**Product: two-lane palletizing cell with a six-axis robot arm**

**Who needs it**
- Food and packaging plants that still stack cartons by hand. They buy a complete cell from our catalogue and put it between an existing line and a truck aisle.

**Work**
- Payload 60 kg with gripper, reach 2.05 m to the wrist centre.
- Load centre up to 250 mm from the tool face and 100 mm off its axis. The hand points down, within 30°.
- Cartons: 300 to 500 mm long, up to 380 wide and 220 high, 45 kg. Gripper 150 mm deep.
- Fill two pallets, 1,165 mm square and 150 high, four layers each.
- First three axes at least 150°/s, wrist axes 200°/s.
- The arm turns a full circle, since buyers rearrange their lines.
- Places repeat within 0.5 mm.

**Fits to**
- Two feeding lines on one side, rollers 685 mm above the floor. The lines push the cartons in.
- Pallet trucks on the opposite side.
- Tool face ISO 9409-1-100-6-M8, with air at 6 bar and 24 V signals near the gripper.
- Three-phase 400 V supply; level concrete floor.

**Limits**
- Floor space 5.5 by 5.5 m, feeding ends included.
- Arm alone under 550 kg, for the buyer's truck.
- Arm sealed to IP67.

**Safety**
- Nobody can enter while the arm runs. Distances to ISO 13857.
- Guards stand a 500 N push at 1.6 m height.
- A trapped person can be freed during a stop.

**Business**
- 200 cells a year. Works cost up to €60,000.
- We have a general machine shop with sheet metal, welding and assembly. Foundries, moulders, forges, gear makers, heat treaters, grinders, printers and drive suppliers are within reach.

# The design

**Load on a stretched arm**

1. **Worst pose.** The arm is level, with the hand down. I budget 65 kg for the lower arm, 85 kg for elbow and forearm, and 25 kg for the wrist. The shoulder then holds 9.81 × (60 × 1.88 + 65 × 0.45 + 85 × 1.05 + 25 × 1.77) = 2,700 N m. The elbow holds about 910 N m.

2. **Wrist.** At 30° tilt the load's lever is 0.385 × sin 30° + 0.1 × cos 30° = 0.28 m, so bend and roll need 164 N m. With the hand tilted outward, this adds to the shoulder too, which then holds 2,870 N m, and to the elbow, 1,080 N m.

**Placing one arm between two lanes**

3. **Layout.** Conveyors enter at the front, pallets stand behind to left and right, and the arm is in the middle.

4. **Foot height.** With the foot on the floor, the shoulder is at 495 mm and the top layer can be reached to 1.86 m. With the foot at 825 mm, the worst layer is the bottom one, at 1.93 m. The raised foot wins.

5. **Links.** 175 mm offset, a 900 mm lower arm and a 960 mm forearm set 175 mm higher reach 175 + 900 + √(960² + 175²) = 2,051 mm.

6. **No balancer.** A spring balancer would relieve the shoulder but adds pivots and a swinging body. A 3,140 N m reducer carries the budgeted 2,870 N m without it.

**Torque and speed, axis by axis**

7. **Main axes.** AC servo motors drive bought cycloidal reducers that contain the main bearings.

| Axis | Motor | Ratio | Rated torque | Motor speed at 175°/s (shoulder 163°/s) |
|---|---|---|---|---|
| Waist | 3.5 kW | 98/30 × 42 = 137 | 1,500 N m | 4,000 rpm |
| Shoulder | 5 kW | 165 | 3,070 N m | 4,480 rpm |
| Elbow | 2.5 kW | 141 | 1,200 N m | 4,110 rpm |

   All stay under the motors' 4,500 rpm. A ratio of 153 would leave the shoulder at 2,850 N m, 20 less than it has to hold; 165 gives 2,850 × 165 / 153 = 3,070 N m. Its brake holds 32 × 165 = 5,280 N m.

8. **Wrist motors at the elbow.** Bend and turn motors weigh 3.8 kg each. Moved out to the wrist, 0.9 m further, they would add 7.6 × 9.81 × 0.9 = 67 N m to a shoulder that has only 200 N m to spare. They sit behind the gear case and drive concentric shafts through the forearm. No motor wire crosses the last three axes. The price is six mitre gears and a controller that must turn these motors along with the axes before them.

9. **Wrist ratings.** Bend (72:1) gives 200 N m, roll (63:1) 205 and turn (54:1) 120.

**Keeping play out of the roll**

10. **Adjustable last mesh.** The roll's last gear pair has no reducer behind it. On fixed centres its 0.12 mm of tooth play would move a load 0.3 m off the axis by 0.12 × 300 / 81 = 0.44 mm. Both layshaft bearings therefore sit in eccentric cups of 0.2 mm throw, set together to 0.02 mm of play: 0.07 mm at the load from this pair.

**A full circle with a stop and a harness**

11. **Swinging stop.** A 36 mm nose against a fixed 40 mm post at 232 mm radius would block 19°. A lever that swings 25.2° between two ribs lets the axis pass 180° and stops it about 1° later.

12. **Harness.** It winds like a clock spring in the base, so the waist bends it and doesn't twist it. From the frame a conduit climbs the lower arm to the elbow. An 8 mm air hose and eight signal cores run with it to a valve pad on the elbow housing.

13. **Shoulder and elbow ends.** Polyurethane buffers meet solid strikers 1° beyond the range.

**Iron below, aluminium beyond the elbow**

14. **Castings.** Base, frame and lower arm are ductile iron for stiffness. Elbow housing, gear case, fork and tilt housing are A356, because their weight hangs on the shoulder.

15. **Forearm tube.** It stays iron. At 100/80 mm section, 834 N over 675 mm bends it about 0.17 mm; aluminium would give 0.42 mm.

16. **Sand moulds.** At 200 a year, steel dies for the five aluminium castings would load each cell with tooling the cost aim can't bear. The four iron ones are poured in sand anyway. Sand asks for draft, 3 mm of stock on machined faces and cores with wide mouths.

**Standing on the buyer's floor**

17. **Pedestal.** A welded box of 10 mm plate, 750 mm square, needs no pattern. Its seat is faced after welding, since welding pulls it out of flat. An emergency stop may bring 14 kN m to the arm's foot, an estimate to be tested. That is 14 / (1.5 × 0.25) = 37 kN on one lug, or 19 kN for each M16.

18. **Skid.** Two 90 mm square tubes tie pedestal and control cabinets together.

19. **Fence.** Posts of 80 and 120 mm tube stand on anchored feet, with panels of 25 mm mesh. ISO 13857 asks for 120 mm behind such mesh. The panels reach 2.4 m: at 1,965 mm the standard would ask for up to 800 mm to the arm, and the pallets lie 330 mm inside. The front row stands 1,630 mm from the waist's axis. An arm that turns from lane to lane with its forearm level comes out to 1,283 mm; a row at 1,430 would leave it 132 mm, where a fence of 2.4 m asks for 300, and this one leaves 332. That is the bare arm: the corner of a 500 by 380 mm carton under the hand comes out to 175 + 960 + 314 = 1,449 mm and leaves 166, so the arm must draw it in by 134 mm before it turns past the front. A back panel frames the cabinets, since 300 mm on each side of them and all above them would be open. Light curtains on the heavy posts guard the pallet lanes up to 2.4 m too; over lower ones a stretched arm would get much further in. A broken curtain stops the arm until someone resets it at the cabinets, outside, with the cell empty.

20. **Conveyors.** Thirty idle rollers at 87 mm pitch keep at least three under a 300 mm carton.

**Making**
- Castings: sand cast, then milled or turned. The shoulder's two bores are ground in one holding, because motor and reducer share one line.
- Spur gears: turned, hobbed, case-hardened and ground; the flanks are ground by a supplier.
- Shafts and bearing carriers: turned. Motor plate and wrist covers: milled from plate.
- Plates, feet and gaskets: laser cut. Channels and cable shelf: also folded. Fence, skid and leg tubes: sawn.
- Cable guide: sintered from nylon powder, since its curved channel would need a complex mould.
- Bought: motors, reducers, mitre gears, bearings, seals, buffers, rollers, mesh, light curtains, cabinets and, once it is added, a jack with props.

**Assembly and service**
1. Weld the pedestal and skid, then bolt down the base.
2. Fit the waist gearbox with the frame, then the waist motor.
3. Fit the shoulder reducer, its motor and the lower arm.
4. Hang the elbow housing. Its motor goes in, and later comes out, through a 180 mm hatch.
5. Build gear case and forearm on a bench, set the roll's mesh, and fit them; then the wrist.
6. Draw in the harness, then fit the waist's stop lever.
7. Close the covers and fill with oil.
8. Set up cabinets, fence with light curtains, and conveyors. The panels fill their bays without play, so tighten the post anchors last. Then calibrate the arm at its reference holes.

**Check against the brief**
- 60 kg at 2.05 m: reach met, 2,051 mm. Holding takes 2,870 N m at the worst tilt of the hand, against 3,070 rated. That isn't shown yet: the 7% to spare rests on budgeted weights, and 200 / (9.81 × 1.05) = 19 kg more at the elbow uses it up. The castings must be weighed before release; if they are too heavy, they must be thinned or the shoulder needs a larger drive. Motor heating over a real cycle is to be tested.
- Load centre: met at the wrist, 164 N m against 200 (bend) and 205 (roll); the shoulder is the limit, as above.
- Four full layers: missed at the pallet's outer corner. A 300 mm square carton there lies 2,043 mm out, and the bottom layer is reached to 1,929 with 220 mm cartons, and less with lower ones. It needs a gripper that holds at least 114 mm off centre, with the load centre still within 100 mm.
- Speeds: met, 163°/s at the shoulder, 175°/s at waist and elbow, and at least 250°/s at the wrist.
- Full circle: met, ±180°.
- Repeating within 0.5 mm: to be tested. No joint has an encoder at its output.
- Cartons and feed height: met. Rollers at 685 mm, 440 mm between the channels, 255 mm of height through the fence.
- Pallet trucks: not met straight in. The lane is 1,324 mm wide between the feet, yet a pallet's place lies 86 mm behind the inner foot, so the truck must steer it over until the inner posts are moved at least 86 mm toward the middle. For their feet, the skid's rear shoe must then end at least 34 mm earlier on each side, with its outer anchors moved in.
- Floor space: met, 4.74 by 4.70 m.
- Arm under 550 kg: met on the 435 kg budget. The castings may bring it to about 480 kg; to be weighed.
- IP67: to be tested. The rear cover's gasket has only four screws, 391 mm apart up the sides; if it leaks, each side needs one more halfway up.
- Tool face: met, six M8 on a 100 mm circle. 400 V: met, all six motors are rated for it.
- Concrete floor: the pedestal's anchors are still to be sized for the 14 kN m.
- Air and signals near the gripper: missed. They end on the elbow housing, over 1 m from the tool face; from there the buyer leads them along the forearm, which limits roll and turn. The cell must bring this line up to the hand, with both ranges worked out.
- Push of 500 N: met by posts, feet and rails, with 132 MPa at most of mild steel's 235, in a light post's foot. The mesh of 2 mm wire is to be tested.
- Nobody can enter: missed at the conveyors and the pallet lanes. With the lanes' curtains of 30 mm resolution, which a hand passes by 8 × (30 − 14) = 128 mm, and a gripper 30 mm past the pallet, curtain, controller and arm have (593 − 30 − 128) / 1,600 = 0.27 s in all to stop. The stretched arm, about 500 kg m² at 3.05 rad/s, takes the waist's brake 500 × 3.05 / (16 × 137) = 0.7 s, and the motor at its 4,400 N m peak 0.35 s. So the motor must brake before it is cut off, the posts must move out by over 0.08 × 1,600 = 128 mm, and the stop must be timed. The conveyor openings, 660 by 380 mm, need their own risk assessment and light curtains that only cartons may cross. Pushed over idle rollers, cartons would stand in these curtains in an unbroken row, so driven rollers must bring them in singly.
- ISO 13857: met over the fence, as long as the gripper stands out no more than 30 mm past the pallet: 330 − 30 leaves the 300 mm that a fence of 2.4 m asks for. The arm can reach past the fence, so the controller's safe zones must hold it and its load 300 mm back from the panels.
- Freeing a person: not shown yet. Six brake buttons on the base release the axes. A 7 Ah battery in the cabinet backs their 24 V, and without mains it holds the hungriest brake open for 7 / 1.2 = 5.8 hours. Without a balancer the arm sinks when the shoulder's or elbow's brake opens, so it must be propped or slung first. This takes a 1 t jack with props, which the model still lacks; under the elbow it bears 2,870 / 0.9 = 3,190 N. Before the elbow's own brake opens, a prop must stand under the wrist, since one under the elbow lets the forearm fall. Whether it serves at every height where the arm can pin someone is to be tried on the first cell.
- 200 a year: served by sand moulds and laser cutting.
- Works cost: not costed. Sand castings, the welded pedestal and catalogue drives serve it.
- Open: a full-speed overrun spends a buffer or bends the stop lever, which is then replaced. How far the lever gives under the waist's 0.5 × 500 × 3.05² = 2,330 J must be worked out, and a stronger one drawn if the harness would tear. The estimated 14 kN m also exceeds the waist bearing's 8.8 kN m rating, so its short-time limit must be confirmed, or a larger waist reducer fitted.

**Next**

None of this is in the model that follows; all four hold up its release.
1. Guard the conveyor openings, drive the feed rollers, move the lanes' posts and time the arm's stop.
2. Add the rescue gear and try it on the first cell.
3. Weigh the castings, have the supplier confirm the shoulder's ratio of 165 and settle the waist's reducer.
4. Lay out hoses and gripper, then cost the cell.

design.py (build123d, millimetres) builds the pieces and their assembly, and ends with product, the parts list, where each made piece names the folder of its shop programs. Its other words: bodies: what moves as one, the first standing still; joins: how the copies of a body hold; joints: a tree, each at 0 in the pose drawn; stops: copies that meet at the end of a range; couples: gears, screws, belts and cables; followers: pushed along until they touch; order: each copy with the way it comes from, and how far; show: about six seconds of the product at work; stands: false if it is held, hung or bolted down; mounted: what a wall, door or bench holds; pushed: stays until it is moved on; yearly: how many are made in a year; spec: the ratings, loads, sizes and flows of such a product; drives: what moves each axis; tools: tool points with their payload; harnesses: wires and cables with their ends, holds and runs, cut to length; tolerances: datums, sizes and fits that matter, by piece. Part 1 of 5:

FILE: design.py
"""Six-axis palletizing robot, 60 kg to 2.05 m, on its pedestal in a two-lane cell."""

import math
from bisect import bisect
from collections import defaultdict
from itertools import accumulate
from typing import NamedTuple

from build123d import *


# ---------------------------------------------------------------- axes

FOOT_Z = 825
SHOULDER_X, SHOULDER_Z = 175, 495
ARM_LENGTH = 900
FOREARM_RISE = 175
FOREARM_LENGTH = 960
FLANGE_X = 135
HAND_DIP = 30  # the hand stands so far below the forearm's line; the bend's range counts from there
RANGES = {"waist": (-180, 180), "shoulder": (-90, 150), "elbow": (-180, 75), "roll": (-400, 400), "bend": (-125 - HAND_DIP, 120 - HAND_DIP), "turn": (-400, 400)}

STOCK = 3  # on the machined faces of castings
DRAFT = 1.5
LEAD = 0.5  # lead-in chamfer
BREAK = 0.4  # chamfer on the cut edges that a hand meets
TIGHT = 0.02  # a pressed shaft is this much over its hole
SEAT = 0.011  # and a ball bearing's journal (k5) this much; a turned housing (N7) is as much under size
END_PLAY = 0.2  # left to what lies between two pieces that are screwed together
PLAY, WIDE_PLAY = 0.04, 0.15  # a spigot is this much under its bore: up to 150 across, and beyond
SNUG = 0.015  # and an h6 spigot that holds two shafts in line this much
BOND = 0.03  # where no anvil can back a press, a hub or ring slides on with this much play and is set in retaining compound
CORD, GLAND = 2, 1.5  # an O-ring's cord, and the depth that it is squeezed to
PITCH = {3: 0.5, 4: 0.7, 5: 0.8, 6: 1, 8: 1.25, 10: 1.5, 12: 1.75, 16: 2}
CLEAR = {3: 3.4, 4: 4.5, 5: 5.5, 6: 6.6, 8: 9, 10: 11, 12: 13.5, 16: 17.5}

# ---------------------------------------------------------------- features
# A face is named by the way it looks. Places on it are (y, z) on an X face, (x, z) on a Y face and (x, y) on a Z face.

WAYS = {"+X": Vector(1, 0, 0), "-X": Vector(-1, 0, 0), "+Y": Vector(0, 1, 0), "-Y": Vector(0, -1, 0), "+Z": Vector(0, 0, 1), "-Z": Vector(0, 0, -1)}


class Cut(NamedTuple):
    """A milled face, pocket or bore: all that lies within the discs' outline, from level outward by height."""
    way: str
    level: float
    discs: list
    height: float = STOCK + 1
    fit: bool = False  # a seat, with a lead-in at its mouth


class Holes(NamedTuple):
    """Like holes in one face. thread: the tapped depth; fit: reamed; tip: the drill's angle; fine: a pitch other than the coarse one."""
    way: str
    level: float
    spots: list
    d: float
    depth: float
    thread: float = 0
    fit: bool = False
    tip: float = 140
    fine: float = 0

    @property
    def pitch(self):
        return self.fine or PITCH[self.d]


class Rim(NamedTuple):
    """The outer edge of a milled face: the outline of its lobes together, less its notches."""
    way: str
    level: float
    lobes: list
    notches: list = []


class Round(NamedTuple):
    """A turned shape along z from start: (diameter, up to z) for each step outside and inside."""
    start: float
    outside: list
    inside: list = []


def point(way, level, u=0, v=0):
    return Vector({"X": (level, u, v), "Y": (u, level, v), "Z": (u, v, level)}[way[1]])


def on(way, level, u=0, v=0, turn=0):
    """A place on a face: z looks that way, and x lies at the angle turn from u toward v."""
    return Plane(point(way, level, u, v), point(way, 0, *polar(1, turn)), WAYS[way]).location


def face_plane(way, level):
    plane = {"X": Plane.YZ, "Y": Plane.XZ, "Z": Plane.XY}[way[1]]
    return Plane(point(way, level), plane.x_dir, plane.z_dir)


def polar(radius, angle, centre=(0, 0)):
    return centre[0] + radius * math.cos(math.radians(angle)), centre[1] + radius * math.sin(math.radians(angle))


def bearing_to(a, b):
    return math.degrees(math.atan2(b[1] - a[1], b[0] - a[0]))


def ring(radius, count, first=0, centre=(0, 0)):
    return [polar(radius, first + 360 * k / count, centre) for k in range(count)]


def grid(us, vs):
    return [(u, v) for u in us for v in vs]


def disc(d, centre=(0, 0)):
    return [(*centre, d / 2)]


def discs(d, spots):
    return [(*s, d / 2) for s in spots]


def swung(shape, angle, centre=(0, 0)):
    """Turned about the origin, which then moves to centre."""
    return [(*polar(math.hypot(u, v), angle + bearing_to((0, 0), (u, v)), centre), *rest) for u, v, *rest in shape]


def oblong(u0, u1, v0, v1, r):
    return [(u0 + r, v0 + r, r), (u1 - r, v0 + r, r), (u1 - r, v1 - r, r), (u0 + r, v1 - r, r)]


def grown(shape, by):
    return [(u, v, r + by) for u, v, r in shape]


def drafted(shape, height, taper):
    return grown(shape, -height * math.tan(math.radians(taper)))


def tapped(way, level, spots, d, thread):
    return Holes(way, level, spots, d, thread + 3 * PITCH[d], thread)


def oil_ports(way, level, spots, depth):
    """For screw plugs DIN 908 M10x1."""
    return Holes(way, level, spots, 10, depth, min(12, depth - 2), fine=1)


def zero_hole(way, level, spot, d=5, depth=6):
    """One of an axis's two reference holes. At its zero a 10 mm pin passes both, or a gauge with two 5 mm pins bridges them"""
    return Holes(way, level, [spot], d, depth, fit=True, tip=118)


def fixture_holes(way, level, spots, depth):
    """The studs that hold a casting on the mill pass here; their heads lie sunk under the face"""
    return [Holes(way, level, spots, 14, 8, tip=118), Holes(way, level, spots, 8, depth, tip=118)]


def slip(dowels, play=0.05, **changes):
    """Holes that slide onto pressed dowels, or leave a bonded pin its gap."""
    return dowels._replace(d=dowels.d + play, **changes)


def outline(shape):
    """The taut outline round discs (u, v, radius), listed counter-clockwise."""
    with BuildSketch(mode=Mode.PRIVATE) as sketch:
        if len(shape) == 1:
            with Locations(shape[0][:2]):
                Circle(shape[0][2])
        else:
            pairs = list(zip(shape, shape[1:] + shape[:1]))
            normals = [bearing_to(a, b) - math.degrees(math.acos((a[2] - b[2]) / math.dist(a[:2], b[:2]))) for a, b in pairs]
            with BuildLine():
                for (a, b), before, after in zip(pairs, normals[-1:] + normals, normals):
                    CenterArc(a[:2], a[2], before, (after - before) % 360)
                    Line(polar(a[2], after, a), polar(b[2], after, b))
            make_face()
    return sketch.sketch


def pad(way, level, shape, height, taper=0, mode=Mode.ADD):
    """Extrudes the outline from level along way, with draft if taper is given."""
    foot = face_plane(way, level) * outline(shape)
    less = height * math.tan(math.radians(taper))
    if not taper:
        extrude(foot, height, WAYS[way], mode=mode)
    elif len(shape) == 1:
        with Locations(on(way, level, *shape[0][:2])):
            Cone(shape[0][2], shape[0][2] - less, height, align=(Align.CENTER, Align.CENTER, Align.MIN), mode=mode)
    else:
        loft([foot, Pos(WAYS[way] * height) * (face_plane(way, level) * outline(grown(shape, -less)))], ruled=True, mode=mode)


def ridge(way, level, pull, reach):
    """Gives the outermost face draft to both sides of the parting; at reach from it the face lies on level."""
    slope = math.tan(math.radians(1.2))
    for side in (1, -1):
        split(bisect_by=Plane(point(way, level) + WAYS[way] * reach * slope, z_dir=-WAYS[way] - WAYS[pull] * side * slope))


def spun(points):
    """The solid of a profile (radius, z) about z."""
    with BuildPart(mode=Mode.PRIVATE) as part:
        with BuildSketch(Plane.XZ):
            with BuildLine():
                Polyline(*points, close=True)
            make_face()
        revolve(axis=Axis.Z)
    return part.part


def contour(start, steps, side):
    """The profile of a row of steps, with a lead-in on each edge that stands out. side: 1 outside, -1 inside."""
    points = []
    for k, (d, end) in enumerate(steps):
        for z, other, inward in ((start, k - 1, 1), (end, k + 1, -1)):
            proud = not 0 <= other < len(steps) or side * (d - steps[other][0]) > 2.3 * LEAD
            points += [(d / 2 - side * LEAD, z), (d / 2, z + inward * LEAD)][::inward] if proud and d else [(d / 2, z)]
        start = end
    return points


def turned(shape):
    inside = shape.inside or [(0, shape.outside[-1][1])]
    return spun(contour(shape.start, shape.outside, 1) + contour(shape.start, inside, -1)[::-1])


def mill(*cuts):
    for cut in cuts:
        if cut.fit:
            (u, v, r), h = cut.discs[0], cut.height
            add(on(cut.way, cut.level, u, v) * spun([(0, 0), (r, 0), (r, h - LEAD), (r + LEAD, h), (0, h)]), mode=Mode.SUBTRACT)
        else:
            pad(cut.way, cut.level, cut.discs, cut.height, mode=Mode.SUBTRACT)


def mill_deburred(*cuts, shortest=10):
    """The edges where each cut runs out of the casting are broken."""
    for cut in cuts:
        mill(cut)
        cut_edges = edges(Select.NEW)
        chamfer(edges().filter_by(lambda e: e in cut_edges and e.length > shortest), BREAK)


def break_rims(*rims):
    for way, level, lobes, notches in rims:
        under = level - 2 * BREAK * sum(WAYS[way])
        with BuildPart(mode=Mode.PRIVATE) as burr:
            for lobe in lobes:
                pad(way, under, grown(lobe, BREAK / 2), 3 * BREAK)
            for lobe in lobes:
                pad(way, under, grown(lobe, BREAK), 3 * BREAK, 45, Mode.SUBTRACT)
        add(burr.part, mode=Mode.SUBTRACT)
        for notch in notches:
            pad(way, under, grown(notch, -BREAK), 3 * BREAK, -45, Mode.SUBTRACT)


def drill(*groups, frames=(Pos(),)):
    for g in groups:
        r = (g.d - g.pitch) / 2 if g.thread else g.d / 2
        thread = [(g.d / 2, -g.thread), (r, -g.thread)] if g.thread else []
        hole = spun([(0, 0), (g.d / 2, 0), *thread, (r, -g.depth), (0, -g.depth - r / math.tan(math.radians(g.tip / 2)))])
        with Locations(*[frame * on(g.way, g.level, *s) for frame in frames for s in g.spots]):
            add(hole, mode=Mode.SUBTRACT)


def threads_of(*groups):
    return [{"male": False, "d": g.d, "pitch": g.pitch, "from": list(point(g.way, g.level, *s)), "to": list(point(g.way, g.level, *s) - WAYS[g.way] * g.thread)}
            for g in groups if g.thread for s in g.spots]


def section(x, y0, y1, z0, z1, power, mid):
    """A full oval across X: y0 to y1 wide at height mid, z0 to z1 high. Both halves lean in from mid by the draft."""
    y, half, edges = (y0 + y1) / 2, (y1 - y0) / 2, []
    for high in (z1 - mid, z0 - mid):
        lean = math.tan(math.radians(2 * DRAFT)) * abs(high)
        turns = [k * math.pi / 400 for k in range(401)]
        rise = [abs(math.sin(t)) ** (2 / power) if 0 < k < 400 else 0 for k, t in enumerate(turns)]
        fine = [Vector(x, y + (half - lean * r) * math.copysign(abs(math.cos(t)) ** (2 / power), math.cos(t)), mid + high * r) for t, r in zip(turns, rise)]
        run = [0, *accumulate((b - a).length for a, b in zip(fine, fine[1:]))]
        spots = [(bisect(run, s := run[-1] * k / 12) - 1, s) for k in range(1, 12)]
        points = [fine[0], *(fine[i] + (fine[i + 1] - fine[i]) * ((s - run[i]) / (run[i + 1] - run[i])) for i, s in spots), fine[-1]]
        ways = [Vector(0, -lean, way * high).normalized() * (run[-1] / 12) for way in (1, -1)]
        edges.append(Edge.make_spline(points, ways, parameters=list(range(13)), scale=False))
    return Wire(edges)


def flowing(rows, mid=0, at=Plane.XY, count=20):
    """A smooth solid along X through rows (x, y0, y1, z0, z1, fullness), lofted at even steps so that it doesn't bulge."""
    steps = [b[0] - a[0] for a, b in zip(rows, rows[1:])]
    rates = [[(v - u) / h for u, v in zip(a, b)] for a, b, h in zip(rows, rows[1:], steps)]
    slopes = [rates[0], *([2 * p * q / (p + q) if p * q > 0 else 0 for p, q in zip(a, b)] for a, b in zip(rates, rates[1:])), rates[-1]]
    wires = []
    for i in range(count):
        s, k = i * sum(steps) / (count - 1), 0
        while k < len(steps) - 1 and s > steps[k]:
            s, k = s - steps[k], k + 1
        t, h = s / steps[k], steps[k]
        row = [(1 + 2 * t) * (1 - t) ** 2 * a + t * (1 - t) ** 2 * h * p + t * t * (3 - 2 * t) * b + t * t * (t - 1) * h * q
               for a, b, p, q in zip(rows[k], rows[k + 1], slopes[k], slopes[k + 1])]
        wires.append(at * section(*row, mid))
    return Solid.make_loft(wires)


def faceted(rows, wall=0, mode=Mode.ADD):
    """A body with flat facets and round corners along X, through rows (x, y0, y1, z0, z1, corner radius)."""
    loft([face_plane("+X", x) * outline(oblong(y0 + wall, y1 - wall, z0 + wall, z1 - wall, max(r - wall, 6))) for x, y0, y1, z0, z1, r in rows], ruled=True, mode=mode)


def facets_at(rows, x):
    """The outline of such a body where it is faced at x."""
    a, b = next(pair for pair in zip(rows, rows[1:]) if pair[0][0] <= x <= pair[1][0])
    return oblong(*(u + (v - u) * (x - a[0]) / (b[0] - a[0]) for u, v in zip(a[1:], b[1:])))


# ---------------------------------------------------------------- gears and shafts

# The teeth are drawn as finished: after case-hardening their flanks are ground on the ground bore or journals, to ISO 1328 class 4, and crowned by 0.01.
BACKLASH, SET_BACKLASH = 0.06, 0.03  # off each tooth: on fixed centres, and where the centres are set at assembly


class Teeth(NamedTuple):
    module: float
    count: int
    start: float
    end: float
    shift: float = 0
    backlash: float = BACKLASH

    @property
    def tip(self):
        return self.module * (self.count + 2 + 2 * self.shift)


class Key(NamedTuple):
    """A parallel key to DIN 6885 on the +x side of a shaft; the thin-walled drive tube and its gears take a smaller size than the standard gives."""
    shaft: float
    width: float
    length: float
    middle: float = 0

    @property
    def floor(self):
        return self.shaft / 2 - 0.6 * self.width

    @property
    def roof(self):
        return self.floor + self.width + 0.3


CIRCLIPS = {12: (11.5, 1), 15: (14.3, 1), 25: (23.9, 1.2)}  # DIN 471: groove diameter, thickness
PRESSURE_ANGLE = math.radians(20)


def centres(a, b):
    return a.module * (a.count + b.count) / 2


def toothed(t):
    """The outline of an involute spur gear, with a tooth on +x."""
    pitch = t.module * t.count / 2
    base, tip = pitch * math.cos(PRESSURE_ANGLE), t.tip / 2
    root = tip - 2.25 * t.module
    thick = t.module * (math.pi / 2 + 2 * t.shift * math.tan(PRESSURE_ANGLE)) - t.backlash
    involute = lambda a: math.tan(a) - a
    half = lambda r: math.degrees(thick / 2 / pitch + involute(PRESSURE_ANGLE) - involute(math.acos(min(base / r, 1))))
    radii = [root + (tip - root) * k / 6 for k in range(7)]
    edges = []
    for k in range(t.count):
        at, then = 360 * k / t.count, 360 * (k + 1) / t.count
        up, down = ([Vector(polar(r, at + side * half(r))) for r in radii] for side in (-1, 1))
        edges += [Edge.make_spline(up), Edge.make_line(up[-1], down[-1]), Edge.make_spline(down[::-1]), Edge.make_line(down[0], polar(root, then - half(root)))]
    return Wire(edges)


def hob(t):
    gaps = Face(Wire.make_circle(t.tip / 2 + 1), [toothed(t)])
    extrude(Plane.XY.offset(t.start) * gaps, t.end - t.start, (0, 0, 1), mode=Mode.SUBTRACT)


def hub_keyway(key, shape):
    with Locations((0, 0, shape.start)):
        Box(key.roof, key.width, shape.outside[-1][1] - shape.start, align=(Align.MIN, Align.CENTER, Align.MIN), mode=Mode.SUBTRACT)


def key_seat(key):
    reach = (key.length - key.width) / 2
    return Cut("+X", key.floor, discs(key.width, [(0, key.middle - reach), (0, key.middle + reach)]), key.width)


def clipped(d, end):
    """The steps of a shaft up to and through a circlip groove that ends at end."""
    root, thick = CIRCLIPS[round(d)]
    return [(d, end - thick - 0.1), (root, end)]


def gear(shape, teeth, key=None):
    with BuildPart() as part:
        add(turned(shape))
        hob(teeth)
        if key:
            hub_keyway(key, shape)
    return part.part


def shaft(shape, *keys):
    with BuildPart() as part:
        add(turned(shape))
        mill(*map(key_seat, keys))
    return part.part


# Waist stage; z is the height above the foot.
WAIST_PINION_TEETH, WAIST_GEAR_TEETH = Teeth(2.5, 30, 195, 217), Teeth(2.5, 98, 195, 215)
WAIST_KEY = Key(28, 8, 28, 57)
WAIST_PINION = Round(195, [(WAIST_PINION_TEETH.tip, 217), (48, 235)], [(38, 203), (WAIST_KEY.shaft, 235)])
WAIST_GEAR = Round(195, [(WAIST_GEAR_TEETH.tip, 215)], [(110, 198), (80, 207), (210, 215)])
WAIST_GEAR_HOLES = Holes("+Z", 207, ring(47.5, 8), CLEAR[6], 10)
WAIST_MOTOR_AT = (-centres(WAIST_PINION_TEETH, WAIST_GEAR_TEETH), 0)

# Gear case; z runs along the forearm from the elbow axis, and places are taken from the forearm's axis.
ROLL_MOTOR_TEETH, LAY_WHEEL_TEETH = Teeth(1, 15, 16, 32, 0.3), Teeth(1, 105, 128, 142, -0.3)
LAY_PINION_TEETH, ROLL_WHEEL_TEETH = Teeth(1.5, 12, 160, 195, 0.4, SET_BACKLASH), Teeth(1.5, 108, 161, 191, -0.4, SET_BACKLASH)
WRIST_PINION_TEETH, WRIST_WHEEL_TEETH = Teeth(1.5, 24, 0, 13), Teeth(1.5, 42, 0, 13)
TURN_WHEEL_X, BEND_WHEEL_X = 128, 143
ROLL_MOTOR_AT = (0, -centres(ROLL_MOTOR_TEETH, LAY_WHEEL_TEETH))
LAY_RADIUS = centres(LAY_PINION_TEETH, ROLL_WHEEL_TEETH)
LAY_AT = polar(LAY_RADIUS, math.degrees(math.asin(LAY_RADIUS / 2 / ROLL_MOTOR_AT[1])))
BEND_MOTOR_AT, TURN_MOTOR_AT = (polar(centres(WRIST_PINION_TEETH, WRIST_WHEEL_TEETH), a) for a in (30, 150))
LAY_KEY, WRIST_MOTOR_KEY = Key(15, 5, 28, 142), Key(14, 5, 22, 31)
LAYSHAFT = Round(118, [(15 + SEAT, LAY_PINION_TEETH.start), (LAY_PINION_TEETH.tip, LAY_PINION_TEETH.end), (15 + SEAT, 205.5)])
# Each of the layshaft's bearings sits in an eccentric cup, with the same throw and the same flats on its stem. A setting yoke over both stems turns them together, so that
# the shaft moves parallel, until the last mesh has 0.02 of play at its tight spot; two nuts lock them. The throw lies so that the first mesh keeps 0.07 of its 0.12 of play.
ROLLER_BEARING, CUP_THROW, CUP_D, CUP_BACK = (15, 35, 11), 0.2, 44, 210
CUP_TURN = bearing_to((0, 0), LAY_AT) - 90
CUP_AT = polar(-CUP_THROW, CUP_TURN, LAY_AT)
CUP_THREAD = (10, 215, 229)  # diameter, from, to
CUP = Round(194, [(CUP_D - PLAY / 2, CUP_BACK), CUP_THREAD[::2], (8, 235)])
CUP_SEAT = Cut("-Z", LAY_PINION_TEETH.end + ROLLER_BEARING[2], disc(ROLLER_BEARING[1] - SEAT, (CUP_THROW, 0)), 12, True)
CUP_RELIEF = Cut("-Z", CUP_SEAT.level + 1, disc(28, (CUP_THROW, 0)), 1)
CUP_FLATS = [Cut("+Z", CUP_THREAD[2] + 1, oblong(-12, 12, y, y + 12, 5), 5) for y in (-15, 3)]
REAR_CUP_D, REAR_CUP_BACK, REAR_CUP_RIM = 40, 115, 126.5
REAR_CUP_THREAD = (10, 111, 98)
REAR_CUP = Round(92, [(8, REAR_CUP_THREAD[2]), (10, REAR_CUP_BACK), (REAR_CUP_D - PLAY / 2, REAR_CUP_RIM)])
REAR_CUP_SEAT = Cut("+Z", LAYSHAFT.start - END_PLAY, disc(32 + BOND, (CUP_THROW, 0)), REAR_CUP_RIM - LAYSHAFT.start + END_PLAY, True)
REAR_CUP_RELIEF = Cut("+Z", REAR_CUP_SEAT.level - 0.5, disc(26, (CUP_THROW, 0)), 0.5)
REAR_CUP_FLATS = [flat._replace(way="-Z", level=REAR_CUP_THREAD[2] - 1) for flat in CUP_FLATS]
STEM_RING = 12  # the O-ring under each cup
LAY_WHEEL = Round(LAYSHAFT.start + 9, [(21, LAY_WHEEL_TEETH.start), (LAY_WHEEL_TEETH.tip, LAY_WHEEL_TEETH.end), (26, LAY_PINION_TEETH.start)], [(15, LAY_PINION_TEETH.start)])
SPINDLE_X, SPINDLE_D = 196, 70
ROLL_BEARING_X, PRELOAD_SHIM = (200, 252), 1  # the shim is ground at assembly to preload the two taper bearings
ROLL_WHEEL_END = ROLL_BEARING_X[0] - PRELOAD_SHIM
ROLL_WHEEL = Round(161, [(ROLL_WHEEL_TEETH.tip, 191), (80, ROLL_WHEEL_END)], [(33, 189), (37 - SEAT, SPINDLE_X), (SPINDLE_D + TIGHT, ROLL_WHEEL_END)])
ROLL_WHEEL_HOLES = Holes("-Z", 168, ring(27, 10), CLEAR[6], 29)
ROLL_WHEEL_SEATS = [Cut("-Z", ROLL_WHEEL_HOLES.level, disc(11, s), 7) for s in ROLL_WHEEL_HOLES.spots]
WRIST_PINION = Round(0, [(WRIST_PINION_TEETH.tip, 13), (26, 28)], [(WRIST_MOTOR_KEY.shaft - TIGHT, 28)])
RACEWAY = 11.996  # 12 h5, for the needle bearings HK1210
TURN_WHEEL = Round(0, [(WRIST_WHEEL_TEETH.tip, 13)], [(12 - TIGHT, 13)])
BEND_WHEEL_HUB = 15
BEND_WHEEL = Round(0, [(WRIST_WHEEL_TEETH.tip, 13), (36, BEND_WHEEL_HUB)], [(25, BEND_WHEEL_HUB)])  # a light fit: a needle bearing lies under it

# Wrist; the cross shafts' z runs outward from the wrist's middle plane.
CHEEK_TEETH = Teeth(1.5, 86, 86, 97)
CROSS_X = -centres(CHEEK_TEETH, CHEEK_TEETH)
APEX_X = FOREARM_LENGTH + CROSS_X
MITRE_MODULE = 2
SMALL_MITRE, LARGE_MITRE = 20, 36  # teeth
SMALL_BACK, LARGE_BACK = 28, 43.5  # from the apex to the back of the hub
SMALL_TOE, LARGE_TOE = 17, 30  # and to its front
MITRE_SHIM = 0.3  # behind one gear of each pair; 0.1 to 0.5 is chosen to set the backlash
THRUST_WASHER = 1.5  # one at each end of the drive tube locates the drive shaft
CHEEK_KEY, SMALL_KEY, LARGE_KEY = Key(15, 5, 12, 87), Key(12, 4, 10, 22.5), Key(25, 5, 12, 36.8)
CHEEK_GEAR = Round(76, [(21, 79), (28, CHEEK_TEETH.start), (CHEEK_TEETH.tip, CHEEK_TEETH.end)], [(15, CHEEK_TEETH.end)])
CHEEK_GEAR_HOLES = Holes("+Z", CHEEK_TEETH.end, ring(38, 6, 30), 24, 12)
CHEEK_END = [*clipped(15 - BOND, CHEEK_TEETH.end + 1.1), (15 - BOND, 100)]
CROSS_JOURNAL = [(20, 46), (15 + SEAT, CHEEK_GEAR.start)]
SMALL_END, SMALL_GROOVE, LARGE_GROOVE = 14, SMALL_TOE - END_PLAY, LARGE_TOE - END_PLAY
TURN_CROSS_SHAFT = Round(SMALL_END, [*clipped(12 + TIGHT, SMALL_GROOVE), (12 + TIGHT, SMALL_BACK + MITRE_SHIM), *CROSS_JOURNAL, *CHEEK_END])
BEND_CROSS_SHAFT = Round(26.5, [*clipped(25 + TIGHT, LARGE_GROOVE), (25 + TIGHT, LARGE_BACK + MITRE_SHIM), (29, 45.2), *CROSS_JOURNAL, *CHEEK_END])
TUBE_START = TURN_WHEEL_X + WRIST_WHEEL_TEETH.end + THRUST_WASHER + END_PLAY / 2
TUBE_END = APEX_X - SMALL_BACK - THRUST_WASHER - END_PLAY / 2
DRIVE_TUBE = Round(TUBE_START, [*clipped(25 + SEAT, BEND_WHEEL_X + BEND_WHEEL_HUB + 1.3), (25 + SEAT, SPINDLE_X + 1), (28, APEX_X - LARGE_BACK - 24), (27, APEX_X - LARGE_BACK - 7),
                                (25 + SEAT, TUBE_END)], [(16 - SEAT, TUBE_START + 13), (14, TUBE_END - 10), (16 - SEAT, TUBE_END)])
DRIVE_TUBE_KEYS = [LARGE_KEY._replace(middle=BEND_WHEEL_X + 8), LARGE_KEY._replace(middle=APEX_X - LARGE_KEY.middle)]
DRIVE_SHAFT = Round(TURN_WHEEL_X - 2.5, [*clipped(RACEWAY, TURN_WHEEL_X), (RACEWAY, APEX_X - SMALL_BACK), *clipped(12 + TIGHT, APEX_X - SMALL_GROOVE + 1.1),
                                         (12 + TIGHT, APEX_X - SMALL_END)])
DRIVE_SHAFT_KEYS = [SMALL_KEY._replace(middle=TURN_WHEEL_X + 6.5), SMALL_KEY._replace(middle=APEX_X - SMALL_KEY.middle)]


def make_waist_pinion():
    return gear(WAIST_PINION, WAIST_PINION_TEETH, WAIST_KEY)


def make_waist_gear():
    with BuildPart() as part:
        add(turned(WAIST_GEAR))
        drill(WAIST_GEAR_HOLES)
        hob(WAIST_GEAR_TEETH)
    return part.part


def make_layshaft():
    with BuildPart() as part:
        add(turned(LAYSHAFT))
        mill(key_seat(LAY_KEY))
        hob(LAY_PINION_TEETH)
    return part.part


def make_eccentric_cup():
    with BuildPart() as part:
        add(turned(CUP))
        mill(CUP_SEAT, CUP_RELIEF, *CUP_FLATS)
    return part.part


def make_rear_eccentric_cup():
    with BuildPart() as part:
        add(turned(REAR_CUP))
        mill(REAR_CUP_SEAT, REAR_CUP_RELIEF, *REAR_CUP_FLATS)
    return part.part


def make_lay_wheel():
    return gear(LAY_WHEEL, LAY_WHEEL_TEETH, LAY_KEY)


def make_roll_wheel():
    with BuildPart() as part:
        add(turned(ROLL_WHEEL))
        mill(*ROLL_WHEEL_SEATS)
        drill(ROLL_WHEEL_HOLES)
        hob(ROLL_WHEEL_TEETH)
    return part.part


def make_wrist_pinion():
    return gear(WRIST_PINION, WRIST_PINION_TEETH, WRIST_MOTOR_KEY)


def make_bend_wheel():
    return gear(BEND_WHEEL, WRIST_WHEEL_TEETH, LARGE_KEY)


def make_turn_wheel():
    return gear(TURN_WHEEL, WRIST_WHEEL_TEETH, SMALL_KEY)


def make_cheek_gear():
    with BuildPart() as part:
        add(turned(CHEEK_GEAR))
        drill(CHEEK_GEAR_HOLES)
        hub_keyway(CHEEK_KEY, CHEEK_GEAR)
        hob(CHEEK_TEETH)
    return part.part


def make_drive_tube():
    return shaft(DRIVE_TUBE, *DRIVE_TUBE_KEYS)


def make_drive_shaft():
    return shaft(DRIVE_SHAFT, *DRIVE_SHAFT_KEYS)


def make_bend_cross_shaft():
    return shaft(BEND_CROSS_SHAFT, LARGE_KEY, CHEEK_KEY)


def make_turn_cross_shaft():
    return shaft(TURN_CROSS_SHAFT, SMALL_KEY, CHEEK_KEY)


def make_key(width, length):
    with BuildPart() as part:
        with BuildSketch(Plane.YZ):
            SlotOverall(length, width, rotation=90)
        extrude(amount=width)
    return part.part


def make_mitre_gear(count, front, back, hub, abutment, key):
    """A stock straight mitre gear with its apex at the origin, its hub toward +z and a tooth on +x. The hub bears within the abutment's diameter only."""
    cone, pitch = MITRE_MODULE * count / math.sqrt(2), math.pi / 4
    base = math.asin(math.sin(pitch) * math.cos(PRESSURE_ANGLE))
    root, tip = pitch - 1.25 * MITRE_MODULE / cone, pitch + MITRE_MODULE / cone
    involute = lambda g: math.acos(math.cos(g) / math.cos(base)) / math.sin(base) - math.acos(math.tan(base) / math.tan(g)) if g > base else 0
    half = lambda g: math.degrees((math.pi / 2 - BACKLASH / MITRE_MODULE) / count + involute(pitch) - involute(g))
    flank = [root + (tip - root) * k / 4 for k in range(5)]
    star = [(math.tan(g), 360 * k / count + side * half(g)) for k in range(count) for side in (-1, 1) for g in flank[::-side]]
    heel = MITRE_MODULE * count / 2
    toe = 0.74 * heel
    with BuildPart() as part:
        loft([Face(Wire.make_polygon([(*polar(r * z, a), z) for r, a in star])) for z in (toe - 3, back + 1)], ruled=True)
        add(spun([(key.shaft / 2, front), (2 * toe - front, front), (toe + 2, toe - 2), (heel + 2, heel - 2), (heel - 3, heel + 3), (hub / 2, heel + 3),
                  (hub / 2, back - 1), (abutment / 2, back - 1), (abutment / 2, back), (key.shaft / 2, back)]), mode=Mode.INTERSECT)
        hub_keyway(key, Round(0, [(hub, back)]))
    return part.part


# ---------------------------------------------------------------- base; origin on the waist axis, at the foot

BASE_D, BASE_H, BASE_WALL = 428, 150, 13
BOX_X, BOX_HALF, BOX_H = -392, 155, 165
BOX_PLAN, BOX_DRAFT = oblong(BOX_X - 5.5, -110, -BOX_HALF - 3, BOX_HALF + 3, 14), 1.1
LUG_ANGLES, LUG_H = (0, 120, 240), 38
LUG = [(165, -62, 30), (254, -24, 22), (254, 24, 22), (165, 62, 30)]
STOP_X, STOP_PIVOT_Z, STOP_HEAD_Z, STOP_HEAD_D, STOP_SWING, STOP_BAY = 222, 78, 208, 64, 25.2, 55
STOP_NOSE, WAIST_ZERO_AT = 36, (-233, 0)
BASE_HATCH = oblong(-370, -256, -128, 128, 8)
BASE_WINDOW = oblong(-136, 136, 30, 140, 12)
BASE_SOLE = Cut("-Z", 0, oblong(-410, 290, -275, 275, 10))
BASE_TOP = Cut("+Z", BOX_H, oblong(-410, -90, -170, 170, 10))
BASE_BACK = [Cut(way, level, oblong(BOX_X - 28, BOX_X, -176, 176, 13), 88) for way, level in (("-Z", 85), ("+Z", 80))]
BASE_SEAT = Cut("+Z", BASE_H, disc(410), BOX_H - BASE_H + 1)
BASE_TOP_RIM = Rim("+Z", BOX_H, [drafted(BOX_PLAN, BOX_H + STOCK, BOX_DRAFT)], [BASE_SEAT.discs, BASE_BACK[1].discs])
BASE_BORE = Cut("+Z", BASE_H - 32, disc(344), 32, True)
BASE_CLAMP_AT, BASE_CLAMP_Z, CLAMP_SPAN = (-268, 0), 22, 56
BASE_STOP_SEAT = Cut("+Z", 50, oblong(STOP_X, STOP_X + 40, -STOP_BAY, STOP_BAY, 13), 96)
BASE_STOP_CORNERS = [BASE_STOP_SEAT._replace(discs=discs(24, grid((STOP_X, STOP_X + 26), [side * (STOP_BAY - 12)]))) for side in (1, -1)]
FOOT_HOLES = Holes("+Z", LUG_H - 2, [s for a in LUG_ANGLES for s in swung(grid([250], (-24, 24)), a)], CLEAR[16], LUG_H)
FOOT_SEATS = [Cut("+Z", FOOT_HOLES.level, disc(32, s)) for s in FOOT_HOLES.spots]
FOOT_DOWELS = Holes("-Z", 0, [polar(232, a) for a in LUG_ANGLES[1:]], 12.25, 18, fit=True, tip=118)
BASE_RING = tapped("+Z", BASE_H, [polar(186, side * a) for side in (1, -1) for a in range(38, 143, 13)], 12, 24)
BASE_COVER_SCREWS = tapped("+Z", BOX_H, grid((-380, -300, -220), (-141, 141)) + grid([-246], (-75, 75)) + [(-380, 0)], 6, 11)
BASE_PLATE_SCREWS = tapped("-X", BOX_X, grid((-128, -45, 45, 128), (19, 151)), 6, 11)
BASE_CLAMP_SCREWS = tapped("+Z", BASE_CLAMP_Z, ring(CLAMP_SPAN / 2, 2, 90, BASE_CLAMP_AT), 6, 14)
BASE_STOP_PIVOT = slip(Holes("+X", STOP_X, [(0, STOP_PIVOT_Z)], 20, 39, fit=True, tip=118))
BASE_ZERO = zero_hole("+Z", BOX_H, WAIST_ZERO_AT, 10, 8)._replace(tip=140)
BASE_EARTH = tapped("+Z", 28, [(-313, 80)], 5, 9)
BASE_EARTH_SEAT = Cut("+Z", BASE_EARTH.level, disc(30, BASE_EARTH.spots[0]))
DRAIN_Z, DRAIN_WALL_Y = 94, 213.5
BASE_DRAIN = Holes("+Y", DRAIN_WALL_Y + 1, [(0, DRAIN_Z)], 22, 17)
BASE_LINER_SCREWS = tapped("+Z", BASE_WALL, grid([-272], (-68, 68)), 5, 7)
BASE_HOLES = [FOOT_HOLES, FOOT_DOWELS, BASE_RING, BASE_COVER_SCREWS, BASE_PLATE_SCREWS, BASE_CLAMP_SCREWS, BASE_STOP_PIVOT, BASE_ZERO, BASE_EARTH, BASE_DRAIN, BASE_LINER_SCREWS]


def base_skin():
    with BuildPart() as part:
        pad("+Z", -STOCK, disc(BASE_D + 4), BASE_H + 2 * STOCK, DRAFT)
        fillet(part.edges().sort_by(Axis.Z)[-1], 6)
        pad("+Z", -STOCK, BOX_PLAN, BOX_H + 2 * STOCK, BOX_DRAFT)
        for angle in LUG_ANGLES:
            pad("+Z", -STOCK, swung(LUG, angle), LUG_H + STOCK, 3)
            half = 22 if angle else STOP_BAY + 15
            pad("+Z", -STOCK, swung(oblong(180, STOP_X + 6, -half, half, 12), angle), BASE_H - 4, DRAFT)  # buttress
        for y in (STOP_BAY + 13, -STOP_BAY - 13):
            pad("+Z", -STOCK, oblong(170, STOP_X + 28, y - 20, y + 20, 12), BASE_H - 4, DRAFT)  # stop rib
    return part.part


def base_room():
    """The hollow for the reducer, the harness and the board"""
    inner, bore = BASE_D / 2 - BASE_WALL, BASE_BORE.discs[0][2] - STOCK
    with BuildPart() as part:
        add(spun([(0, BASE_WALL), (inner - 8, BASE_WALL), (inner, BASE_WALL + 8), (inner - 2, 108), (bore, 122), (bore, BOX_H + 10), (0, BOX_H + 10)]))
        pad("+Z", BASE_WALL, oblong(BOX_X + 16, -215, -142, 142, 14), BOX_H - 16 - BASE_WALL)
        pad("-X", -150, oblong(-105, 105, BASE_WALL, 104, 14), 80)
        pad("+Z", BOX_H - 20, BASE_HATCH, 30)
        pad("-X", BOX_X + 20, BASE_WINDOW, 35)
        pad("+Z", 0, discs(26, BASE_CLAMP_SCREWS.spots), BASE_CLAMP_Z, 3, Mode.SUBTRACT)
        pad("+Z", 0, grown(BASE_EARTH_SEAT.discs, -2), BASE_EARTH.level + STOCK, 3, Mode.SUBTRACT)
        pad("-X", STOP_X, disc(50, BASE_STOP_PIVOT.spots[0]), 48, 5, Mode.SUBTRACT)
    return part.part


def make_base():
    with BuildPart() as part:
        add(base_skin())
        add(base_room(), mode=Mode.SUBTRACT)
        mill(BASE_SOLE, BASE_TOP, *BASE_BACK, BASE_SEAT, BASE_BORE, BASE_EARTH_SEAT, BASE_STOP_SEAT, *BASE_STOP_CORNERS)
        mill_deburred(*FOOT_SEATS)
        lip = part.edges().filter_by_position(Axis.Z, BASE_H + STOCK - 0.01, BASE_H + STOCK + 0.01).filter_by(GeomType.CIRCLE).group_by(SortBy.RADIUS)[0]
        chamfer(lip, BREAK)
        break_rims(BASE_TOP_RIM)
        drill(*BASE_HOLES)
    return part.part


# ---------------------------------------------------------------- end stops of shoulder and elbow

OVERRUN = 1  # degrees from the end of a range to its buffer
BUFFER_PLATE, BUFFER_STUD = 3, (12, 16)  # the steel plate that a buffer is bonded to, and its stud


class Stop(NamedTuple):
    """Two buffers, screwed back to back into a solid lug, and a solid striker on the other link. lug and striker are the bearings of their middles; half is half the lug's angle."""
    axis: str
    radius: float
    d: float
    length: float
    lug: float
    half: float
    striker: float

    @property
    def setback(self):
        """Each flank lies this far behind its radius, so that the two are parallel when the buffer is crushed by 40 %."""
        return 0.3 * self.length

    @property
    def striker_half(self):
        inner, rise = self.radius - self.d / 2, self.length - self.setback
        touch = math.degrees(math.atan2(rise, inner) - math.asin(self.setback / math.hypot(inner, rise)))
        low, high = RANGES[self.axis]
        return 180 - (high - low) / 2 - OVERRUN - touch - self.half


# An overrun at full speed and reach with 60 kg, rotor included, brings 2.7 kJ to the shoulder's buffer and 0.8 kJ to the elbow's. Either is crushed by 55 %, at 155 and 70 kN,
# and is then replaced; the roots of lugs and strikers stay under 130 MPa.
SHOULDER_STOP, ELBOW_STOP = Stop("shoulder", 186, 60, 83, 255, 26, 15), Stop("elbow", 142, 40, 58, 202.5, 21, 60)


def wedge(stop, middle, half, centre=(0, 0)):
    """The plan of a lug or a striker."""
    r, reach = 7, stop.d / 2 - 4
    return [corner for side in (-1, 1) for corner in swung([(stop.radius + k * side * reach, -side * (stop.setback + r), r) for k in (1, -1)], middle + side * half, centre)]


def lug_flanks(stop, way, level, centre, height):
    reach, room = stop.d / 2 + 16, 0.7 * stop.d
    return [Cut(way, level, swung(oblong(stop.radius - reach, stop.radius + reach, *sorted(side * (v - stop.setback) for v in (0, room)), 12), stop.lug + side * stop.half, centre), height)
            for side in (-1, 1)]


def buffer_seats(stop, way, level, centre):
    """The buffers' places on their lug; z looks out of the flank."""
    return [Plane(point(way, level, *swung([(stop.radius, -side * stop.setback)], stop.lug + side * stop.half, centre)[0]), WAYS[way],
                  point(way, 0, *polar(1, stop.lug + side * (stop.half + 90)))).location for side in (-1, 1)]


BUFFER_THREAD = tapped("+Z", 0, [(0, 0)], BUFFER_STUD[0], BUFFER_STUD[1] + 3)


def make_buffer(stop):
    return shaft(Round(BUFFER_PLATE, [(stop.d, stop.length)]))


def make_buffer_plate(stop):
    return shaft(Round(-BUFFER_STUD[1], [(BUFFER_STUD[0], 0), (stop.d, BUFFER_PLATE)]))


# ---------------------------------------------------------------- turning frame; origin as for the base

SHOULDER_AT = (SHOULDER_X, SHOULDER_Z)
FRAME_Z, SKIRT_D, DECK_Z = 185, 332, 220
RING_D, RING_Y, RING_BACK_Y = 372, -30, 18
WAIST_MOTOR_Z, SHOULDER_MOTOR_Y = 280, 90
MOTOR_BOSS_R, FRAME_NOSE_D, FRAME_NOSE_TAPER = 84, 246, 11
UPRIGHT = Plane((0, 0, 0), (0, 0, 1), (0, 1, 0))  # rows run up, with x across and y deep
NECK_ROWS = [(226, -128, 142, -132, 132, 2), (262, -108, 186, -112, 116, 2.2), (305, -66, 240, -66, 82, 2.6), (350, -36, 288, -29, 58, 3.2), (420, -17, 328, -24, 44, 4), (490, -4, 345, -22, 38, 4)]
NECK_ROOM_ROWS = [(234, -104, 128, -112, 112, 2), (262, -92, 166, -96, 100, 2.2), (305, -50, 205, -48, 66, 2.6), (345, -24, 215, -15, 44, 3)]
SHOULDER_ZERO_R, SHOULDER_ZERO_ANGLE = 166, -10
LUG_Y, SHOULDER_BUFFER_Y = -104, -74
FRAME_LUG = wedge(SHOULDER_STOP, SHOULDER_STOP.lug, SHOULDER_STOP.half, SHOULDER_AT)
FRAME_LUG_FLANKS = lug_flanks(SHOULDER_STOP, "-Y", -42, SHOULDER_AT, 63)
SHOULDER_BUFFERS = buffer_seats(SHOULDER_STOP, "-Y", SHOULDER_BUFFER_Y, SHOULDER_AT)
SKIRT_PAD, SKIRT_PAD_Y = oblong(-48, 48, 189, 223, 10), 168
FRAME_SOLE = Cut("-Z", FRAME_Z, oblong(-260, 180, -180, 180, 10), 9)
FRAME_PILOT = Cut("-Z", FRAME_Z + 5, disc(262), 5, True)
FRAME_TUBE_SEAT = Cut("-Z", DECK_Z + 2, disc(90))
TUBE_TOP = 246
FRAME_TUBE_BORE = Cut("-Z", TUBE_TOP + 1, disc(76), TUBE_TOP + 1 - FRAME_TUBE_SEAT.level, True)
FRAME_STOP_NOTCHES = [Cut("-Z", 247, oblong(-252, 14 - STOP_X, y, y + 66, 12), 68) for y in (STOP_NOSE / 2, -STOP_NOSE / 2 - 66)]  # they leave the nose that meets the stop
FRAME_MOTOR_SEAT = Cut("+Z", WAIST_MOTOR_Z, oblong(-246, -92, -86, 86, 13), 7)
FRAME_MOTOR_PILOT = Cut("+Z", WAIST_MOTOR_Z - 6, disc(110, WAIST_MOTOR_AT), 6, True)
FRAME_RING_SEAT = Cut("-Y", RING_Y, disc(304, SHOULDER_AT), 8)
FRAME_RING_BORE = Cut("-Y", RING_Y + 26, disc(240, SHOULDER_AT), 26, True)
FRAME_NOSE = Cut("+Y", SHOULDER_MOTOR_Y, disc(230, SHOULDER_AT))
FRAME_NOSE_BORE = Cut("+Y", SHOULDER_MOTOR_Y - 24, disc(130, SHOULDER_AT), 24, True)  # ground to H6 in one holding with the reducer's bore, and in line with it within 0.02
FRAME_PADS = [Cut("-Z", 228, oblong(-64, 64, y, y + 28, 13), 44) for y in (-SKIRT_PAD_Y - 28, SKIRT_PAD_Y)]
FRAME_SOLE_RIM = Rim("-Z", FRAME_Z, [disc(SKIRT_D), disc(2 * MOTOR_BOSS_R, WAIST_MOTOR_AT)], [notch.discs for notch in FRAME_STOP_NOTCHES])
FRAME_NOSE_RIM = Rim("+Y", SHOULDER_MOTOR_Y, [drafted(disc(FRAME_NOSE_D, SHOULDER_AT), SHOULDER_MOTOR_Y - RING_BACK_Y, FRAME_NOSE_TAPER)])
FRAME_SOLE_SCREWS = tapped("-Z", FRAME_Z, [polar(143, a) for a in range(-156, 157, 24)], 12, 23)
FRAME_RING_HOLES = Holes("+Y", RING_BACK_Y, ring(136, 16, 11.25, SHOULDER_AT), CLEAR[12], 50)
FRAME_RING_SEATS = [Cut("+Y", RING_BACK_Y, disc(22, s), 8) for s in FRAME_RING_HOLES.spots]
FRAME_MOTOR_SCREWS = tapped("+Z", WAIST_MOTOR_Z, ring(72.5, 4, 45, WAIST_MOTOR_AT), 8, 19)
FRAME_NOSE_SCREWS = tapped("+Y", SHOULDER_MOTOR_Y, ring(82.5, 4, 45, SHOULDER_AT), 10, 17)
FRAME_ZEROS = [zero_hole("-Z", FRAME_Z, WAIST_ZERO_AT, 10, 98), zero_hole("-Y", RING_Y - STOCK, polar(SHOULDER_ZERO_R, 90 + SHOULDER_ZERO_ANGLE, SHOULDER_AT), 10, 82)]
FRAME_FIXTURE_HOLES = [Holes("-Z", FRAME_Z, [polar(150, a) for a in (-48, 48, 120)], CLEAR[8], 50), Holes("-Y", RING_Y - STOCK, [polar(166, a, SHOULDER_AT) for a in (-20, 50, 120, 190)], CLEAR[8], 82)]
FRAME_BRACKET_SCREWS = tapped("-Y", -SKIRT_PAD_Y, grid((-12, 12), [206]), 6, 14)
FRAME_SHELF_SCREWS = tapped("+Y", SKIRT_PAD_Y, grid((6, 36), [206]), 6, 10)
FRAME_OIL = [oil_ports("+Y", SKIRT_PAD_Y, [(-14, 206)], 44), oil_ports("+Y", SHOULDER_MOTOR_Y, ring(92, 2, 90, SHOULDER_AT), 62)]
FRAME_WINDOW, FRAME_WINDOW_ANGLES = oblong(-30, 30, NECK_ROOM_ROWS[0][0] - 1, 320, 22), (112, 234)  # their sills lie under the neck's floor, which drains by them
FRAME_HOLES = [FRAME_SOLE_SCREWS, FRAME_RING_HOLES, FRAME_MOTOR_SCREWS, FRAME_NOSE_SCREWS, *FRAME_ZEROS, *FRAME_FIXTURE_HOLES, FRAME_BRACKET_SCREWS, FRAME_SHELF_SCREWS, *FRAME_OIL]


def frame_skin():
    skirt = SKIRT_D / 2
    with BuildPart() as part:
        pad("+Y", 0, disc(RING_D, SHOULDER_AT), 46, 3)
        pad("-Y", 0, disc(RING_D, SHOULDER_AT), STOCK - RING_Y, 3)
        fillet([part.edges().filter_by(GeomType.CIRCLE).sort_by(Axis.Y)[k] for k in (0, -1)], 12)
        add(flowing(NECK_ROWS, at=UPRIGHT, count=14))
        pad("+Y", RING_BACK_Y + 2, disc(304, SHOULDER_AT), 60, -10, Mode.SUBTRACT)  # trough for the screw heads
        pad("+Y", RING_BACK_Y, disc(FRAME_NOSE_D, SHOULDER_AT), SHOULDER_MOTOR_Y + STOCK - RING_BACK_Y, FRAME_NOSE_TAPER)
        add(spun([(0, FRAME_Z - 8), (skirt, FRAME_Z - 2), (skirt, 220), (skirt - 6, 227), (118, 240), (0, 240)]))
        add(Pos(WAIST_MOTOR_AT) * spun([(0, FRAME_Z - 6), (MOTOR_BOSS_R, FRAME_Z - 2.5), (MOTOR_BOSS_R, WAIST_MOTOR_Z + 2), (0, WAIST_MOTOR_Z + 6)]))
        for way in ("-Y", "+Y"):
            pad(way, 0, grown(SKIRT_PAD, 3), SKIRT_PAD_Y + STOCK, 1.2)
        pad("-Y", 0, grown(FRAME_LUG, STOCK + 2), -LUG_Y, DRAFT)
        pad("-Y", RING_Y - STOCK, grown(FRAME_RING_SEAT.discs, 2), 80, -DRAFT, Mode.SUBTRACT)
    return part.part


def frame_rooms():
    """The gear pocket with the cable way above it, and the shoulder's oil room"""
    with BuildPart() as waist:
        add(flowing(NECK_ROOM_ROWS, at=UPRIGHT, count=8))
        pad("+Y", -120, disc(RING_D - 24, SHOULDER_AT), 240, mode=Mode.SUBTRACT)
        for angle in FRAME_WINDOW_ANGLES:
            extrude(Rot(0, 0, angle) * (face_plane("+X", 20) * outline(FRAME_WINDOW)), 140, polar(1, angle))
        pad("+Z", DECK_Z, disc(176, WAIST_MOTOR_AT), 110, mode=Mode.SUBTRACT)
        pad("+Z", DECK_Z, disc(100), TUBE_TOP - DECK_Z, 3, Mode.SUBTRACT)
        pad("-Y", -26, grown(FRAME_LUG, 32), 100, -3, Mode.SUBTRACT)
        pad("+Z", FRAME_Z - 12, disc(256), DECK_Z - FRAME_Z + 12)
        pad("+Z", DECK_Z, grown(FRAME_TUBE_BORE.discs, -STOCK), 30)
        pad("+Z", FRAME_Z + 6, disc(88, WAIST_MOTOR_AT), WAIST_MOTOR_Z - FRAME_Z + 6, -4)
    with BuildPart() as shoulder:
        add(on("+Y", 0, *SHOULDER_AT) * spun([(0, -40), (117, -40), (117, -7), (110, -7), (106, 24), (88, 64), (62, 68), (62, 100), (0, 100)]))
    return [waist.part, shoulder.part]

def make_turning_frame():
    with BuildPart() as part:
        add(frame_skin())
        add(frame_rooms(), mode=Mode.SUBTRACT)
        mill(FRAME_SOLE, FRAME_PILOT, FRAME_TUBE_SEAT, FRAME_TUBE_BORE, FRAME_MOTOR_SEAT, FRAME_MOTOR_PILOT, *FRAME_STOP_NOTCHES)
        mill(FRAME_RING_SEAT, FRAME_RING_BORE, FRAME_NOSE, FRAME_NOSE_BORE, *FRAME_PADS, *FRAME_LUG_FLANKS, *FRAME_RING_SEATS)
        chamfer(part.edges().filter_by_position(Axis.Z, WAIST_MOTOR_Z - 0.01, WAIST_MOTOR_Z + 0.01).sort_by(SortBy.LENGTH)[-1], BREAK)
        break_rims(FRAME_SOLE_RIM, FRAME_NOSE_RIM)
        drill(*FRAME_HOLES)
        drill(BUFFER_THREAD, frames=SHOULDER_BUFFERS)
    return part.part


# ---------------------------------------------------------------- lower arm; x runs up it from the shoulder axis, z outward from the robot's middle plane

ARM_PARTING, ARM_SHOULDER_Z, ARM_ELBOW_Z = 186, 110, 158
ARM_TOP = (ARM_LENGTH, 0)
ARM_HEADS = [((0, 0), 274, ARM_SHOULDER_Z, 200), (ARM_TOP, 204, ARM_ELBOW_Z, 220)]  # centre, diameter, inner face, outer face
ARM_ROWS = [(10, -132, 132, 116, 197, 4), (130, -121, 121, 113, 232, 4), (205, -109, 109, 111, 243, 4), (295, -99, 99, 80, 247, 4), (400, -91, 91, 96, 248, 4), (520, -85, 85, 118, 248, 4),
            (650, -81, 81, 123, 247, 4), (735, -84, 84, 158, 244, 4), (770, -87, 87, 160, 241, 4), (830, -94, 94, 161, 231, 4), (892, -98, 98, 162, 217, 4)]
ARM_ROOM_ROWS = [(85, -50, 50, 146, 196, 3), (150, -100, 100, 130, 222, 4), (205, -97, 97, 125, 231, 4), (295, -87, 87, 93, 235, 4), (400, -79, 79, 108, 237, 4), (520, -74, 74, 129, 237, 4),
                 (650, -70, 70, 135, 236, 4), (725, -69, 69, 169, 233, 4), (770, -68, 68, 173, 228, 4), (835, -36, 36, 184, 214, 3)]
ARM_BOWLS = [Cut("+Z", 135, disc(208)), Cut("+Z", 178, disc(160, ARM_TOP))]
ARM_SLOTS = [discs(44, [(222, 0), (300, 0)]), discs(44, [(410, 0), (488, 0)])]
ARM_WINDOW = discs(56, [(530, 0), (570, 0)])  # in the inner wall
ARM_CLAMPS = [(150, 0, 0), (752, -12, -25)]  # x, y and the conduit's heading
ARM_CLAMP_Z = 249
ARM_FACES = [Cut("-Z", ARM_SHOULDER_Z, disc(304), 6), Cut("-Z", ARM_ELBOW_Z, disc(242, ARM_TOP), 6)]
STRIKER_Z, ARM_LUG_Z, ELBOW_BUFFER_Z = 46, 116, 135
ARM_STRIKER = wedge(SHOULDER_STOP, SHOULDER_STOP.striker, SHOULDER_STOP.striker_half)
ARM_LUG = wedge(ELBOW_STOP, ELBOW_STOP.lug, ELBOW_STOP.half, ARM_TOP)
ARM_LUG_FLANKS = lug_flanks(ELBOW_STOP, "-Z", ARM_ELBOW_Z - 2, ARM_TOP, 42)
ELBOW_BUFFERS = buffer_seats(ELBOW_STOP, "-Z", ELBOW_BUFFER_Z, ARM_TOP)
ARM_PILOTS = [Cut("-Z", ARM_SHOULDER_Z + 30, disc(70), 30, True), Cut("-Z", ARM_ELBOW_Z + 25, disc(60, ARM_TOP), 25, True)]
ARM_CLAMP_SEATS = [Cut("+Z", ARM_CLAMP_Z, discs(30, ring(CLAMP_SPAN / 2, 2, a + 90, (x, y)))) for x, y, a in ARM_CLAMPS]
ARM_SHOULDER_HOLES = Holes("+Z", ARM_BOWLS[0].level, ring(90, 16), CLEAR[12], 27)
ARM_ELBOW_HOLES = Holes("+Z", ARM_BOWLS[1].level, ring(68, 12, 0, ARM_TOP), CLEAR[10], 22)
ARM_CLAMP_SCREWS = Holes("+Z", ARM_CLAMP_Z, [d[:2] for c in ARM_CLAMP_SEATS for d in c.discs], 6, 16, 14)
ELBOW_ZERO_R = 136
ARM_ZEROS = [zero_hole("-Z", ARM_SHOULDER_Z, polar(SHOULDER_ZERO_R, SHOULDER_ZERO_ANGLE), 10, 22), zero_hole("-Z", ARM_LUG_Z, polar(ELBOW_ZERO_R, ELBOW_STOP.lug, ARM_TOP), 10, 10)]
ARM_HOLES = [ARM_SHOULDER_HOLES, ARM_ELBOW_HOLES, ARM_CLAMP_SCREWS, *ARM_ZEROS]
